Builders of 3D printers, small laser cutters and measuring machines need a miniature linear guide carriage block. It straddles a 12 mm profile rail, carries a machine table and moves freely along the rail only. They buy the carriage alone and fit it to a rail they already have.

The rail is 12 mm wide and 8 mm high, with 0.5 mm chamfers on its top edges. Each side has a ground groove for 2.381 mm balls, whose centres run 2.5 mm below the rail top and 12.5 mm apart. A relief slot 1 mm wide lies at the bottom of each groove; the two slot floors are 8.8 mm apart. The table takes four M3 screws on a 20 x 20 mm pattern, with 3.5 mm of thread, and has a shoulder that takes sideways load.

The fitter slides the carriage on from the rail's end by hand, and must be able to take it off again without losing any rolling parts. The machines are indoors, with fine dust and chips. Grease must go in by syringe at an end, without dismantling.

The maker is a precision grinding shop. Its grinder cuts flat planes only, and its saw cannot cut off a piece as short as one carriage.

| Target or limit | Value |
| --- | --- |
| Yearly volume | 200,000 |
| Rail foot to table face | 13 mm, within 0.04 |
| Width | 27 mm, fixed by the size 12 pattern |
| Length over everything | 55 mm at most |
| Mass | 60 g at most |
| Static load: pressing, lifting or sideways | 4 kN |
| Static roll moment, acting alone | 25 N m |
| Stroke and speed | 300 mm, 2 m/s |
| Push force, unloaded and oiled | 2 N at most |
| Temperature | 5 to 80 °C |
| Factory cost | 8 dollars at most |

---

**What the rail already decides**

The rail fixes the ball size, the number of rows and their positions. With the mounting face as datum, the rail top lies 5 mm down and the ball centres 7.5 mm down, 6.25 mm either side of the middle. I am free to choose how the balls travel, how long the loaded rows are, and what holds everything together.

With two rows, each ball must carry force up, down and sideways. I give the raceway a Gothic arch: two arcs of 0.54 ball diameters, each touching the ball at 45 degrees. Pressing with 4 kN puts 2,000 N on each row. So does the roll moment: 25 N m / 12.5 mm = 2,000 N, up on one side and down on the other. Sideways, one row takes all 4 kN, but on both of its arcs.

**300 mm of stroke in a 55 mm carriage**

A row of balls in a plain cage is the simplest bearing. It moves at half the carriage's speed, so over 300 mm it shifts 150 mm relative to the carriage. The carriage would have to be longer than that, and the limit is 55 mm. The balls must therefore recirculate: along the raceway, round a turn, back through an unloaded passage and round a second turn.

The return passage could be a slot milled in from outside and closed with a plastic strip. That would cut the reference side or the underside and add pieces. I drill a 2.65 mm bore through each leg instead, 0.27 mm wider than a ball. With a turn radius of 2.25 mm, the bore lies 10.75 mm from the middle and leaves at least 1.3 mm of steel to the outer side.

**How long the loaded row must be**

I estimate that one of these balls stands about 340 N per contact before the pressure reaches 4,200 MPa, the usual limit for a permanent dent in hardened steel. At 45 degrees, 2,000 N on a row needs 2,000 / (0.707 x 340) = 8.3, so nine balls. I make the full-depth raceway 24.4 mm long, which holds ten. Each then carries 2,000 / (10 x 0.707) = 283 N.

A ball that met this load at a sharp edge would knock and dent it. The last 4 mm at each end of the raceway therefore fall away by 0.015 mm. That makes the body 24.4 + 2 x 4 = 32.4 mm long. Each circuit takes 32 balls and keeps a gap of about 2 mm.

**One steel body**

An aluminium body with steel raceway inserts would be lighter. But only 2.0 mm lies between raceway and return bore, and two more ground pieces would work against the cost. The mass limit allows steel, so the body is one piece of 100Cr6, hardened to 58 to 62 HRC.

It is a U section, 27 x 10 mm. The channel is 12.8 mm wide and clears the rail by 0.4 mm a side and 0.6 mm on top. The web is thinnest, 4.1 mm, under a relieved band in the top face. Lifting 4 kN bends it by 2,000 N x (5.15 + 3.75) mm = 17,800 N mm. Over a section modulus of 91 mm³ that is 196 MPa, plus 15 MPa of direct pull. Sideways, one leg brings 4,000 N x 7.5 mm = 30,000 N mm at most, or 330 MPa. Even doubled at the channel's 0.5 mm corners, that is low for this steel.

The section is the same all along, so I start from a cold-drawn profile instead of milling a block. The saw cannot cut one body, so ten blanks are parted off a longer sawn piece. All holes are made before hardening, with the return bores drilled from both ends. Top, sides and raceways are ground afterwards, because 0.04 mm in height will not survive hardening.

The grinder cuts only planes, so each arc is ground as tangents 2 degrees apart. They leave the true arc by 1.286 mm x (1/cos 1° - 1) = 0.0002 mm. This is accurate but slow. A wheel dressed to the arch would grind the whole form at once, and is the first investment I would ask for at this volume.

**Turning the balls round**

At 2 m/s a ball moves at 1 m/s. Its 0.055 g then presses on the turn with 0.000055 x 1² / 0.00225 = 0.024 N, so plastic is strong enough. Steel ends of the same shape, about 1.2 cm³ together, would add some 8 g, and milling their turns would work against the cost. I mould them in PA6-GF30, which is still fairly stiff at 80 °C.

A closed 180 degree tube cannot leave a mould. I split it: the return cap has the outer wall, and a guide bar let into the cap carries the inner half-rounds for both turns. One bar means one piece to handle at each end. A ridge on the cap runs in the rail's groove and ends in a scoop that lifts the balls out. Two pegs locate the cap on the body, and a close recess in the cap locates the guide.

**Keeping 64 balls in, off the rail**

The ball centres lie 0.15 mm outside the steel wall, in the open channel, so the raceway alone cannot hold them. A shipping rail would keep them in only until the carriage left it. I run a 0.4 mm stainless spring wire along each row. It leaves gaps of 1.84 mm above and below, too narrow for a 2.38 mm ball, and on the rail it lies free in the relief slot.

The carriage still ships on a dummy rail of ABS. The fitter butts it against the steel rail and slides the carriage across.

**Dust, grease and the end screws**

Each end has a nitrile rubber seal with a 0.25 mm lip, squeezed 0.08 mm on the rail. Rubber alone would creep under the screw heads and let the seal's legs lift. A 0.3 mm steel carrier is bonded into its back, and the heads bear on that. A hole through each end leads grease to both of its turns.

**Bought parts**

Balls are bought in sorted sizes, and the choice of size sets the play. Four low-head M2 x 8 screws with a locking patch hold the ends. Their 0.8 mm heads finish level with the seal's face.

**Order of assembly**

The raceways are gauged and the ball size chosen. Guides go onto the caps' pegs, and the caps onto the body. The wires are hooked in from inside the channel, then the seals and screws close the ends. The balls are pressed in past the wire and pushed round, the farthest first. Last, the carriage slides onto the dummy.

**Check against the brief**

Length is met: 45.6 mm over the soft lips. Width is met at 27 mm. Mass is met at about 54 g, even with the dummy rail on. Stroke is met, because the balls recirculate and only the rail limits travel. The M3 pattern is met with 3.5 mm of full thread, and the drill point stays 0.85 mm clear of the return bore. The table's shoulder bears on the ground side marked by a groove, where 4 kN over 5.5 x 32 mm is only 23 MPa. The nylon and nitrile both stand 5 °C and about 100 °C, but temperature isn't yet shown as met: each screw presses on its cap with some 250 N, and the creep at 80 °C has to be tested.

Mounted height is 13 mm nominal; the 0.04 mm is to be tested on a master rail.

Static load and roll moment are missed as long as the raceways are ground as tangents. The rating of 5,880 N counts on true arcs and on about twelve balls in each row, two of them in the run-ins. At 4 kN I estimate about 4,000 MPa at the balls, but the ground tangents may raise it locally by a tenth. That makes 4,400 MPa, past the 4,200 MPa limit for a dent, so the load needs the dressed wheel as much as the cost does, and before release the test must be passed on raceways ground with it. The model has the arch's true arcs, but not the wheel that would grind them. The maker has yet to say whether the grinder can take a dresser for this form, and the grinding time and cost of a body have to be worked out with it. In lifting, each M3 screw takes 1,000 N, about 200 MPa.

Speed is to be tested. So is push force: I estimate 0.15 N for both oiled seals, but dry lips drag several times more.

Cost is missed as long as the raceways are ground tangent by tangent: I estimate over an hour and about 40 dollars a body for that alone. The drawn profile, the moulded ends and the single guide bar serve the target, but it cannot be reached without the dressed wheel. Nor can the volume: 200,000 bodies a year would take over 200,000 grinding hours, and a year has 8,760.

Two needs stay open. Off the rail the wires keep the balls from dropping out, but a push of 0.1 to 0.5 N can still press one past. The wire must become stiffer, or the buyers be asked whether they will always take the carriage off onto the dummy. There is no seal along the underside, where dust and chips can enter. It needs sealing strips, unless the buyers agree to fit a cover. I accept that play cannot be adjusted after assembly, and a worn carriage is replaced whole.

design.py (build123d, millimetres) builds the pieces and their assembly, and ends with product, the parts list, where each made piece names the folder of its shop programs. Its other words: bodies: what moves as one, the first standing still; joins: how the copies of a body hold; joints: a tree, each at 0 in the pose drawn; holds_by: the pair that keeps a setting, or hand, or load; flexible: thin and springy; order: each copy with the way it comes from, and how far; show: about six seconds of the product at work; comes_out: pulls right out; part_of: the larger machine; yearly: how many are made in a year; spec: the ratings, loads, sizes and flows of such a product.

FILE: design.py
"""x runs along the rail and the mounting face lies on z = 0. The pieces of an end are
drawn for +x, each from its inner face at x = 0."""
from math import asin, cos, pi, radians, remainder, sin, sqrt, tan

from build123d import *


# Mate: miniature rail 12, its foot 13 from the mounting face
RAIL_W, RAIL_H, RAIL_FOOT = 12, 8, 13
RAIL_TOP = RAIL_FOOT - RAIL_H

# Ball circuits
BALL_D = 2.381  # 3/32 inch
BALL_Y, BALL_Z = 6.25, 7.5
BALLS = 32  # in each circuit
FIRST_BALL = 2  # from the start of the raceway
TURN_R, PASSAGE_D = 2.25, 2.65  # turns and return bores
TURN_Y, RETURN_Y = BALL_Y + TURN_R, BALL_Y + 2 * TURN_R
ARCH_R = 0.54 * BALL_D  # Gothic arch, touching at 45 degrees
ARCH_SHIFT = (ARCH_R - BALL_D / 2) / sqrt(2)
RUN_IN_L, RUN_IN = 4, 0.015  # a raceway's ends fall away, so that a ball takes up its load gradually
MOUTH_D = 3  # lead-in on both sides of each joint

# Body
BODY_L, BODY_W, BODY_H = 32.4, 27, 10
BODY_CHAMFER, END_CHAMFER = 0.5, 0.2
CHANNEL_W, CHANNEL_Z, CHANNEL_R, CHANNEL_CHAMFER = 12.8, 4.4, 0.5, 0.3
MARK_Z, MARK_W, MARK_DEPTH = 6.4, 0.8, 0.25  # groove that marks the reference side
BAND_W, BAND_DEPTH = 12.4, 0.3  # relief between the mounting strips
DRILL_POINT = 140  # degrees
HOLE_CHAMFER = 0.15  # at the screw and peg holes

# Mate: miniature block 12 long, four M3 x 3.5 deep on 20 x 20
MOUNT_GRID, MOUNT_D, MOUNT_PITCH, MOUNT_THREAD = 20, 3, 0.5, 3.5
MOUNT_DEPTH = MOUNT_THREAD + 1.5 * MOUNT_PITCH  # with the tap's lead
MOUNT_DRILL, MOUNT_DRILL_DEPTH = 2.5, 5

# End screws, low head, JCIS 10-70 No. 0 class 3, M2 x 8, with a locking patch; tightened to 0.1 N m
SCREW_Y, SCREW_Z = 7.8, 3.6
SCREW_D, SCREW_PITCH, SCREW_L, SCREW_HOLE = 2, 0.4, 8, 2.2
HEAD_D, HEAD_H, HEAD_R = 3.5, 0.8, 0.3
CROSS_L, CROSS_W, CROSS_DEPTH = 2.2, 0.5, 1
SCREW_TAP_DEPTH, SCREW_DRILL, SCREW_DRILL_DEPTH = 3.8, 1.6, 4.45

# Return cap
CAP_T, CAP_W, CAP_Z0, CAP_Z1 = 5, 26.4, 0.8, 9.8
CAP_R, CAP_LOW_R = 0.7, 1.5
CAP_GAP = 0.3  # to the rail's sides
SCOOP_X, SCOOP_ROOT, SCOOP_TIP = 1.1, 1.7, 0.4  # the ridge that lifts the balls out of the rail
CORES = [(3.8, 2.6, 3.6, 1.8), (11, 3.7, 2.2, 3.4)]  # y, z, width, height
CORE_DEPTH, CORE_R = 2.8, 0.6
PEG_Y, PEG_Z, PEG_L = 11.7, 2.3, 1.2  # two pegs pass through the guide and locate the cap on the body
PEG_D, PEG_HOLE, PEG_HOLE_DEPTH, PEG_CHAMFER = 1.48, 1.5, 1.6, 0.2
DRAFT, FLOOR_R = 0.5, 0.4

# Return guide: a bar let into the cap, with a half-round post in each turn
GUIDE_T, GUIDE_Z1 = 1.3, 4.1  # the bar's ends lie flush in the cap's sides
GUIDE_WAIST_Z, POST_Z, GUIDE_PEG_HOLE = 3.5, 5.4, 1.6
GUIDE_PLAY = 0.03  # a close fit, which locates it and keeps the grease in

# Grease way from the hole in each end to both turns
GREASE_D, GREASE_Z, GREASE_PORT = 2, 2.5, 1
WAY_W, WAY_DEPTH, WAY_Y, WAY_Z = 0.8, 0.4, 10.2, 1.7

# End seal
SEAL_T, SEAL_ROUND, SEAL_GAP = 1.1, 0.3, 0.5
LIP_H, LIP_ROOT, LIP_TIP, LIP_SQUEEZE = 0.5, 0.45, 0.25, 0.08  # the squeeze is on a steel rail
TAB_Y, TAB_TIP = 5, 0.3
HEAD_RECESS = 3.6  # round each screw head, down to the carrier
DIMPLE_Y, DIMPLE_D, DIMPLE_DEPTH = 11.3, 1.5, 0.3

# Seal carrier: a steel plate bonded into the seal's back, on which the screw heads bear
CARRIER_T, CARRIER_RIM, CARRIER_GAP = 0.3, 0.3, 0.8  # rim of rubber round it; gap to the rail
CARRIER_R, CARRIER_WINDOW_R, CARRIER_PORT = 0.4, 1.6, 1.6
CARRIER_HOLE = 2.1  # close, so that the screws centre the lip on the rail

# Retainer wire
WIRE_D, WIRE_Y, WIRE_R = 0.4, 4.75, 0.8
HOOK_Y, HOOK_L, HOOK_ANGLE = 9.7, 1.4, 30  # its ends hook into the caps
WIRE_PLAY = 0.1  # all round its ends, so that the carriers don't pinch and bow it

# Dummy rail: the rail's section, with its grooves a little wide
DUMMY_L, DUMMY_CHAMFER = 49, 0.5
DUMMY_X = -23.7
GROOVE_R, GROOVE_MOUTH, SLOT_W, SLOT_Y = 1.3, 1.7, 1, 4.4
POCKET_L, POCKET_W, POCKET_R, POCKET_STEP = 45, 7.4, 1.4, 4.6
WELL_W, WELL_R, WELL_DEPTH = 5.7, 0.6, 6.5

SIDES = (1, -1)
SCREWS = [(side * SCREW_Y, SCREW_Z) for side in SIDES]
PEGS = [(side * PEG_Y, PEG_Z) for side in SIDES]
RETURNS = [(side * RETURN_Y, BALL_Z) for side in SIDES]
RACES = [(side * BALL_Y, BALL_Z) for side in SIDES]
RACE_STATIONS = [(-BODY_L / 2, RUN_IN), (RUN_IN_L - BODY_L / 2, 0), (BODY_L / 2 - RUN_IN_L, 0), (BODY_L / 2, RUN_IN)]  # x, fall
JOINT_FACE = Plane((0, 0, 0), x_dir=(0, -1, 0), z_dir=(-1, 0, 0))  # of cap and guide, looking at the body
STANDING, SUNK = (Align.CENTER, Align.MIN), (Align.CENTER, Align.CENTER, Align.MAX)


def mirrored(half):
    """The corners of a symmetric outline, from those of its right half."""
    return half + [(-y, *rest) for y, *rest in reversed(half)]


def corner(sketch, u, v):
    return sketch.vertices().sort_by_distance((u, v))[0]


def drill_point(d):
    return d / 2 / tan(radians(DRILL_POINT / 2))


def end_faces(length):
    return [Plane((end * length / 2, 0, 0), x_dir=(0, end, 0), z_dir=(end, 0, 0)) for end in SIDES]


def blind_hole(d, depth):
    """What a drill takes out below z = 0."""
    with BuildPart() as hole:
        with BuildSketch(Plane.XZ):
            Polygon((0, 0), (0, -depth - drill_point(d)), (d / 2, -depth), (d / 2, 0), align=None)
        revolve(axis=Axis.Z)
    return hole.part


def mouths():
    """The lead-ins where the balls cross from the body to cap and guide, below z = 0."""
    with BuildPart() as cones:
        with Locations(*RETURNS, *RACES):
            Cone(0, MOUTH_D / 2, MOUTH_D / 2, align=SUNK)
    return cones.part


def arch(stock=0):
    """The section of a raceway: two arcs, each touching the ball at 45 degrees."""
    with BuildSketch() as lens:
        with Locations((BALL_Y - ARCH_SHIFT, BALL_Z - ARCH_SHIFT)):
            Circle(ARCH_R - stock)
        with Locations((BALL_Y - ARCH_SHIFT, BALL_Z + ARCH_SHIFT)):
            Circle(ARCH_R - stock, mode=Mode.INTERSECT)
    return lens.sketch


def raceways():
    with BuildPart() as grooves:
        for x, fall in RACE_STATIONS:
            with BuildSketch(Plane.YZ.offset(x)), Locations((fall, 0)):
                add(arch())
        loft(ruled=True)
        mirror(about=Plane.XZ)
    return grooves.part


def body_section(stock=0):
    """The U profile without its raceways; from the drawing die it has stock on the faces that are ground."""
    with BuildSketch(Plane.YZ) as section:
        with Locations((0, BODY_H / 2)):
            Rectangle(BODY_W + 2 * stock, BODY_H + 2 * stock)
        chamfer(section.vertices(), BODY_CHAMFER + 2 * stock)
        with Locations((0, CHANNEL_Z)):
            RectangleRounded(CHANNEL_W, BODY_H, CHANNEL_R, align=STANDING, mode=Mode.SUBTRACT)
        chamfer(section.vertices().group_by(Axis.Y)[-1].sort_by(Axis.X)[1:3], CHANNEL_CHAMFER + stock)
        Trapezoid(BAND_W + 4 * BAND_DEPTH, 2 * BAND_DEPTH, 45, mode=Mode.SUBTRACT)
        with Locations((-BODY_W / 2, MARK_Z)):
            Trapezoid(MARK_W + 2 * MARK_DEPTH, 2 * MARK_DEPTH, 45, rotation=-90, mode=Mode.SUBTRACT)
    return section.sketch


def make_body():
    with BuildPart() as body:
        with Locations((0, 0, BODY_H / 2)):
            Box(BODY_L, BODY_W, BODY_H)
        chamfer(body.edges().filter_by(Axis.X, reverse=True), END_CHAMFER)
        extrude(body_section(), amount=BODY_L, both=True, mode=Mode.INTERSECT)
        add(raceways(), mode=Mode.SUBTRACT)
        with Locations(Plane.YZ), Locations(*RETURNS):
            Hole(PASSAGE_D / 2)
        with Locations(*end_faces(BODY_L)):
            add(mouths(), mode=Mode.SUBTRACT)
            with Locations(*SCREWS):
                add(blind_hole(SCREW_DRILL, SCREW_DRILL_DEPTH), mode=Mode.SUBTRACT)
                CounterSinkHole(SCREW_D / 2, SCREW_D / 2 + HOLE_CHAMFER, SCREW_TAP_DEPTH, 90)
            with Locations(*PEGS):
                add(blind_hole(PEG_HOLE, PEG_HOLE_DEPTH), mode=Mode.SUBTRACT)
                CounterSinkHole(PEG_HOLE / 2, PEG_HOLE / 2 + HOLE_CHAMFER, PEG_L, 90)
        with Locations(-Plane.XY), GridLocations(MOUNT_GRID, MOUNT_GRID, 2, 2):
            add(blind_hole(MOUNT_DRILL, MOUNT_DRILL_DEPTH), mode=Mode.SUBTRACT)
            Hole(MOUNT_D / 2, MOUNT_DEPTH)
    return body.part


def end_outline():
    """The outside that cap, guide and seal share."""
    with BuildSketch(Plane.YZ) as outline:
        with Locations((0, CAP_Z0)):
            Rectangle(CAP_W, CAP_Z1 - CAP_Z0, align=STANDING)
        fillet(outline.vertices().group_by(Axis.Y)[-1], CAP_R)
        fillet(outline.vertices().group_by(Axis.Y)[0], CAP_LOW_R)
    return outline.sketch


def grease_way():
    """A groove in cap and guide, which the body's end face closes."""
    with BuildSketch(Plane.YZ) as way:
        with Locations((0, WAY_Z)):
            Rectangle(2 * WAY_Y + WAY_W, WAY_W)
            Rectangle(WAY_W, GREASE_Z - WAY_Z, align=STANDING)
        with Locations((WAY_Y, WAY_Z), (-WAY_Y, WAY_Z)):
            Rectangle(WAY_W, BALL_Z - WAY_Z, align=STANDING)
    return extrude(way.sketch, amount=WAY_DEPTH, mode=Mode.PRIVATE)


def guide_blank(play=0):
    """Bar and posts; with play, their recess in the cap."""
    inner, outer = TURN_Y - GUIDE_T - play, TURN_Y + GUIDE_T + play
    half = [(BODY_W / 2, 0), (BODY_W / 2, GUIDE_Z1), (outer + POST_Z - GUIDE_Z1, GUIDE_Z1),
            (outer, POST_Z), (inner, POST_Z), (inner, GUIDE_WAIST_Z)]
    with BuildPart() as blank:
        with BuildSketch(Plane.YZ), Locations((0, play)):
            Polygon(*mirrored(half), align=None)
        extrude(amount=GUIDE_T)
        with BuildSketch(Plane.XY.offset(POST_Z + play)):
            with Locations((0, TURN_Y), (0, -TURN_Y)):
                Circle(GUIDE_T + play)
            split(bisect_by=Plane.YZ)
        extrude(amount=BALL_Z + PASSAGE_D / 2 - GUIDE_PLAY - POST_Z)
    return blank.part


def cap_blank():
    """The drafted U, with a ridge on each leg that runs in the rail's groove."""
    wall, crest = RAIL_W / 2 + CAP_GAP, WIRE_Y + WIRE_D / 2
    with BuildPart() as blank:
        with BuildSketch(Plane.YZ) as section:
            add(Plane.YZ.to_local_coords(end_outline()))
            half = [(wall, CHANNEL_Z), (wall, BALL_Z - SCOOP_ROOT / 2), (crest, BALL_Z - SCOOP_TIP / 2),
                    (crest, BALL_Z + SCOOP_TIP / 2), (wall, BALL_Z + SCOOP_ROOT / 2), (wall, CAP_Z1)]
            Polygon(*mirrored(half), align=None, mode=Mode.SUBTRACT)
            fillet([corner(section, side * wall, z) for side in SIDES for z in (CHANNEL_Z, CAP_Z1)], CHANNEL_R)
        extrude(amount=CAP_T, taper=DRAFT)
    return blank.part


def hook_points(x, y):
    """Corners of a wire's end that comes along y and turns outward at x."""
    angle = radians(HOOK_ANGLE)
    return [(x, y), (x, HOOK_Y), (x - HOOK_L * sin(angle), HOOK_Y + HOOK_L * cos(angle))]


def make_cap():
    with BuildPart() as cuts:
        # The outer wall of the turn
        with BuildSketch(Plane.YZ):
            with Locations((TURN_Y, BALL_Z)):
                SlotCenterToCenter(2 * TURN_R, PASSAGE_D)
            split(bisect_by=Plane.YZ.offset(TURN_Y))
        revolve(axis=Axis((0, TURN_Y, 0), (0, 0, 1)))
        # The ridge ends in a blunt scoop
        with Locations((0, 0, BALL_Z)):
            Box(2 * SCOOP_X, RAIL_W, PASSAGE_D)
        # Groove for the wire's end
        with BuildSketch(Plane.XY.offset(BALL_Z)) as groove:
            bend, knee, tip = hook_points(CAP_T - WIRE_D - 2 * WIRE_PLAY, WIRE_Y + WIRE_D / 2)
            past = tip[1] + WIRE_D
            Polygon((CAP_T / 2, bend[1]), (CAP_T / 2, WIRE_Y), (CAP_T, WIRE_Y), (CAP_T, past),
                    (tip[0], past), tip, knee, bend, align=None)
            fillet(corner(groove, *bend), WIRE_R - WIRE_D / 2)
        extrude(amount=WIRE_D / 2 + WIRE_PLAY, both=True)
        # Cored from the outer face, under the seal
        with BuildSketch(Plane.YZ.offset(CAP_T)):
            for y, z, width, height in CORES:
                with Locations((y, z)):
                    RectangleRounded(width, height, CORE_R)
        cores = extrude(amount=-CORE_DEPTH, taper=DRAFT)
        fillet(cores.edges().group_by(Axis.X)[0], FLOOR_R)
        mirror(about=Plane.XZ)
    with BuildPart() as cap:
        add(cap_blank())
        add([cuts.part, guide_blank(GUIDE_PLAY), grease_way(), JOINT_FACE * mouths()], mode=Mode.SUBTRACT)
        with BuildSketch(Plane.YZ.offset(GUIDE_T)), Locations(*PEGS):
            Circle(PEG_D / 2)
        extrude(amount=-GUIDE_T - PEG_L)
        chamfer(cap.edges().group_by(Axis.X)[0], PEG_CHAMFER)
        with Locations(Plane.YZ):
            with Locations(*SCREWS):
                Hole(SCREW_HOLE / 2)
            with Locations((0, GREASE_Z)):
                Hole(GREASE_D / 2)
    return cap.part


def guide_hollows():
    """All that opens to the guide's back: its holes, the grease way and the balls' lead-ins."""
    with BuildPart() as hollows:
        with BuildSketch(Plane.YZ):
            with Locations(*SCREWS):
                Circle(SCREW_HOLE / 2)
            with Locations(*PEGS):
                Circle(GUIDE_PEG_HOLE / 2)
            with Locations((0, GREASE_Z)):
                Circle(GREASE_PORT / 2)
        extrude(amount=GUIDE_T)
        add([grease_way(), JOINT_FACE * mouths()])
    return hollows.part


def make_guide():
    with BuildPart() as guide:
        add(guide_blank())
        extrude(end_outline(), amount=GUIDE_T, mode=Mode.INTERSECT)
        # The inner wall of each turn
        with Locations((0, TURN_Y, BALL_Z), (0, -TURN_Y, BALL_Z)):
            Torus(TURN_R, PASSAGE_D / 2, mode=Mode.SUBTRACT)
        add(guide_hollows(), mode=Mode.SUBTRACT)
    return guide.part


def carrier_corners():
    """y, z and radius of each corner."""
    outside, inside, top = CAP_W / 2 - CARRIER_RIM, RAIL_W / 2 + CARRIER_GAP, CAP_Z1 - CARRIER_RIM
    return mirrored([(outside, CAP_Z0 + CARRIER_RIM, CAP_LOW_R - CARRIER_RIM), (outside, top, CARRIER_R),
                     (inside, top, CARRIER_R), (inside, RAIL_TOP - CARRIER_GAP, CARRIER_WINDOW_R)])


def make_carrier():
    with BuildPart() as carrier:
        with BuildSketch(Plane.YZ) as plate:
            Polygon(*[(y, z) for y, z, _ in carrier_corners()], align=None)
            for y, z, radius in carrier_corners():
                fillet(corner(plate, y, z), radius)
        extrude(amount=CARRIER_T)
        with Locations(Plane.YZ):
            with Locations(*SCREWS):
                Hole(CARRIER_HOLE / 2)
            with Locations((0, GREASE_Z)):
                Hole(CARRIER_PORT / 2)
    return carrier.part


def seal_window(x0, gap0, x1, gap1):
    """The rail's section from x0 to x1, grown by a gap that changes on the way."""
    with BuildPart() as window:
        for x, gap in ((x0, gap0), (x1, gap1)):
            side, top, bevel = RAIL_W / 2 + gap, RAIL_TOP - gap, DUMMY_CHAMFER + gap / 2
            ball = BALL_D / 2 - gap
            tab = [(side, ball), (BALL_Y - ball / sqrt(2), ball / sqrt(2)), (TAB_Y + gap, TAB_TIP / 2)]  # root, ball track, tip
            half = [(side - bevel, top), (side, top + bevel), *[(y, BALL_Z - z) for y, z in tab],
                    *[(y, BALL_Z + z) for y, z in reversed(tab)], (side, CAP_Z1)]
            with BuildSketch(Plane.YZ.offset(x)):
                Polygon(*mirrored(half), align=None)
        loft(ruled=True)
    return window.part


def seal_opening():
    return seal_window(0, SEAL_GAP, SEAL_T + LIP_H, -LIP_SQUEEZE)


def make_seal():
    with BuildPart() as seal:
        extrude(end_outline(), amount=SEAL_T)
        fillet(seal.faces().sort_by(Axis.X)[-1].edges(), SEAL_ROUND)
        # The lip leans outward and wipes the rail's top, sides and ball tracks
        add(seal_window(SEAL_T - SEAL_ROUND, LIP_ROOT, SEAL_T + LIP_H, LIP_TIP - LIP_SQUEEZE))
        add([seal_opening(), make_carrier()], mode=Mode.SUBTRACT)
        with Locations(Plane.YZ.offset(SEAL_T)):
            with Locations(*SCREWS):
                Hole(HEAD_RECESS / 2)
            with Locations((DIMPLE_Y, SCREW_Z), (-DIMPLE_Y, SCREW_Z)):
                Hole(DIMPLE_D / 2, DIMPLE_DEPTH)
            with Locations((0, GREASE_Z)):
                Hole(GREASE_D / 2)
    return seal.part


WIRE_END = hook_points(BODY_L / 2 + CAP_T - WIRE_PLAY - WIRE_D / 2, WIRE_Y)
WIRE_CORNERS = [(-x, y) for x, y in reversed(WIRE_END)] + WIRE_END


def make_wire():
    with BuildPart() as wire:
        with BuildLine() as path:
            FilletPolyline(*WIRE_CORNERS, radius=WIRE_R)
        with BuildSketch(Plane(path.wire() @ 0, z_dir=path.wire() % 0)):
            Circle(WIRE_D / 2)
        sweep(path=path.wire())
    return wire.part


def dummy_pocket():
    """It steps inward where the grooves pass, which keeps the walls even."""
    with BuildPart() as pocket:
        for width, radius, depth in ((POCKET_W, POCKET_R, POCKET_STEP), (WELL_W, WELL_R, WELL_DEPTH)):
            with BuildSketch(Plane.XY.offset(RAIL_FOOT)):
                RectangleRounded(POCKET_L, width, radius)
            extrude(amount=-depth, taper=DRAFT)
            fillet(pocket.edges().group_by(Axis.Z)[0], FLOOR_R)
    return pocket.part


def make_dummy():
    with BuildPart() as dummy:
        with BuildSketch(Plane.XZ), Locations((0, RAIL_TOP)):
            Rectangle(DUMMY_L, RAIL_H, align=STANDING)
        extrude(amount=RAIL_W / 2, both=True, taper=DRAFT)
        chamfer([edge for edge in dummy.edges() if abs(edge.center().Y) > 1], DUMMY_CHAMFER)
        # Ball grooves, each with a slot for the wire
        with BuildSketch(Plane.YZ), Locations(*RACES):
            Circle(GROOVE_R)
            Rectangle(2 * (BALL_Y - SLOT_Y), SLOT_W)
        extrude(amount=DUMMY_L, both=True, mode=Mode.SUBTRACT)
        with Locations(*end_faces(DUMMY_L)), Locations(*RACES):
            Cone(0, GROOVE_MOUTH, GROOVE_MOUTH, align=SUNK, mode=Mode.SUBTRACT)
        add(dummy_pocket(), mode=Mode.SUBTRACT)
    return dummy.part


def make_screw():
    """Its head has a cross recess and bears on z = 0."""
    with BuildPart() as screw:
        with BuildSketch(Plane.XZ) as half:
            Polygon((0, HEAD_H), (0, -SCREW_L), (SCREW_D / 2, -SCREW_L), (SCREW_D / 2, 0),
                    (HEAD_D / 2, 0), (HEAD_D / 2, HEAD_H), align=None)
            fillet(corner(half, HEAD_D / 2, HEAD_H), HEAD_R)
        revolve(axis=Axis.Z)
        for plane in (Plane.XZ, Plane.YZ):
            with BuildSketch(plane), Locations((0, HEAD_H)):
                Polygon(*mirrored([(CROSS_W / 2, -CROSS_DEPTH), (CROSS_L / 2, 0)]), align=None)
            extrude(amount=CROSS_W / 2, both=True, mode=Mode.SUBTRACT)
    return screw.part


def make_ball():
    with BuildPart() as ball:
        Sphere(BALL_D / 2)
    return ball.part


TURN_RUN = pi * BALL_D / 2 / asin(BALL_D / 2 / TURN_R)  # the length of a row of balls that fills one turn
HALF_LAP = BODY_L + TURN_RUN
BALL_RUNS = [FIRST_BALL + 2 * HALF_LAP * i / BALLS for i in range(BALLS)]


def on_circuit(run, side):
    """A ball's centre after this run: along the raceway, round one turn, back through the bore and round the other."""
    back, run = divmod(run, HALF_LAP)
    way, angle = -1 if back % 2 else 1, pi * max(0, run - BODY_L) / TURN_RUN
    x = min(run, BODY_L) - BODY_L / 2 + TURN_R * sin(angle)
    return Vector(way * x, side * (TURN_Y - way * TURN_R * cos(angle)), BALL_Z)


CAP_X = BODY_L / 2
SEAL_X = CAP_X + CAP_T
SCREW_X = SEAL_X + CARRIER_T

if __name__ == "__main__":
    cap, guide, carrier, seal = make_cap(), make_guide(), make_carrier(), make_seal()
    wire, screw, ball = make_wire(), make_screw(), make_ball()
    assembly = Compound(children=[
        Location((0, 0, 0)) * make_body(),  # Body-1
        Location((CAP_X, 0, 0)) * cap,  # Return cap-1
        Location((-CAP_X, 0, 0), (0, 0, 180)) * cap,  # Return cap-2
        Location((CAP_X, 0, 0)) * guide,  # Return guide-1
        Location((-CAP_X, 0, 0), (0, 0, 180)) * guide,  # Return guide-2
        Location((SEAL_X, 0, 0)) * carrier,  # Seal carrier-1
        Location((-SEAL_X, 0, 0), (0, 0, 180)) * carrier,  # Seal carrier-2
        Location((SEAL_X, 0, 0)) * seal,  # End seal-1
        Location((-SEAL_X, 0, 0), (0, 0, 180)) * seal,  # End seal-2
        Location((0, 0, BALL_Z)) * wire,  # Retainer wire-1
        Location((0, 0, BALL_Z), (0, 0, 180)) * wire,  # Retainer wire-2
        *[Location((end * SCREW_X, y, z), (0, end * 90, 0)) * screw for end in SIDES for y, z in SCREWS],  # End screw
        *[Location(on_circuit(run, side)) * ball for side in SIDES for run in BALL_RUNS],  # Ball
        Location((DUMMY_X, 0, 0)) * make_dummy(),  # Dummy rail-1
    ])


RIGHT, LEFT = [1, 0, 0], [-1, 0, 0]
STATIC_RATING = 5880  # newtons, on a steel rail
CLEAR = SEAL_X + SEAL_T + LIP_H + DUMMY_L / 2 + 1  # the dummy's middle when it is out of the carriage


def put(copies, way, travel):
    return {"put": copies, "from": way, "travel": travel}


def unit(name, first, second, joined, way):
    """Two pieces that are put together aside, and go on as one."""
    return [{"group": name, "steps": [{"put": [first]}, put([second], joined, 10)]}, put([f"@{name}"], way, 10)]


def fill(side, first):
    """Each ball is pressed in past the middle of the wire and pushed round the closed circuit, the farthest first."""
    inlet = min(BALL_RUNS, key=lambda run: abs(run - BODY_L / 2))
    turns = [start + TURN_RUN * k / 6 - inlet for start in (-TURN_RUN, BODY_L) for k in range(7)]
    rolls = [remainder(run - inlet, 2 * HALF_LAP) for run in BALL_RUNS]  # the shorter way round
    for i, roll in sorted(enumerate(rolls, first), key=lambda ball: -abs(ball[1])):
        stops = sorted({roll, 0, *(turn for turn in turns if min(roll, 0) < turn < max(roll, 0))}, key=abs, reverse=True)
        places = [on_circuit(inlet + stop, side) for stop in stops]
        moves = [list(b - a) for a, b in zip(places, places[1:])]
        yield {"put": [f"Ball-{i}"], "path": [*moves, [0, -side * BALL_D / 2, 0], [0, 0, 10]]}


product = {
    "name": "Miniature linear guide carriage, size 12 long",
    "yearly": 200000,
    "part_of": "linear axis of a 3D printer",
    "pieces": {
        "Body": {"folder": "body", "material": "bearing steel 100Cr6", "finish": "steel"},
        "Return cap": {"folder": "cap", "material": "PA6-GF30", "finish": "#35b990 plastic"},
        "Return guide": {"folder": "guide", "material": "PA6-GF30", "finish": "#35b990 plastic"},
        "Seal carrier": {"folder": "carrier", "material": "steel DC01", "finish": "blackened steel"},
        "End seal": {"folder": "seal", "material": "rubber NBR", "finish": "#d63c48 rubber"},
        "Retainer wire": {"folder": "wire", "material": "stainless spring steel 301", "finish": "stainless steel", "flexible": True},
        "Dummy rail": {"folder": "dummy", "material": "ABS", "finish": "#26262b plastic"},
        # Sorted in micron steps and chosen to suit the ground raceways, which sets the play
        "Ball": {"bought": f"BALL {BALL_D}", "material": "bearing steel 100Cr6", "finish": "polished steel"},
        "End screw": {"bought": "low-head cross-recess screw JCIS 10-70 M2 x 8 with locking patch", "material": "stainless steel 304",
                      "finish": "stainless steel", "grams": 0.25,
                      "threads": [{"male": True, "d": SCREW_D, "pitch": SCREW_PITCH, "from": [0, 0, 0], "to": [0, 0, -SCREW_L]}]},
    },
    "bodies": {"carriage": ["Body-1"], "dummy": ["Dummy rail-1"]},
    "joins": [[f"Retainer wire-{i}", f"Return cap-{k}", "snap"] for i in (1, 2) for k in (1, 2)]
             + [[f"End seal-{i}", f"Seal carrier-{i}", "overmould"] for i in (1, 2)],
    "joints": [{"name": "travel", "type": "slide", "on": "carriage", "moves": "dummy", "at": [0, 0, BALL_Z], "axis": RIGHT,
                "range": [-SEAL_X - DUMMY_L / 2 - DUMMY_X, CLEAR - DUMMY_X], "comes_out": True, "holds_by": ["End seal-2", "Dummy rail-1"]}],
    "order": [
        {"put": ["Body-1"]},
        *unit("cap 1", "Return cap-1", "Return guide-1", LEFT, RIGHT),
        *unit("cap 2", "Return cap-2", "Return guide-2", RIGHT, LEFT),
        {"put": ["Retainer wire-1"], "path": [[0, -TURN_Y, 0], [0, 0, 10]]},
        {"put": ["Retainer wire-2"], "path": [[0, TURN_Y, 0], [0, 0, 10]]},
        *unit("seal 1", "Seal carrier-1", "End seal-1", RIGHT, RIGHT),
        put(["End screw-1", "End screw-2"], RIGHT, 15),
        *unit("seal 2", "Seal carrier-2", "End seal-2", LEFT, LEFT),
        put(["End screw-3", "End screw-4"], LEFT, 15),
        *fill(1, 1),
        *fill(-1, BALLS + 1),
        put(["Dummy rail-1"], LEFT, 30),
    ],
    "show": [{"move": {"travel": -DUMMY_X}, "seconds": 1.2}, {"move": {"travel": -2 * DUMMY_X}, "seconds": 1.2},
             {"move": {"travel": -10}, "seconds": 2.4}, {"move": {"travel": 0}, "seconds": 1}],
    "spec": {"size": [None, BODY_W, RAIL_FOOT], "grams": 54,
             "mates": [["Body-1", "mini block 12 long top"], ["Body-1", "mini block 12"]],
             "loads": [{"on": "Body-1", "newtons": STATIC_RATING, "way": [0, 0, -1]}]},
}
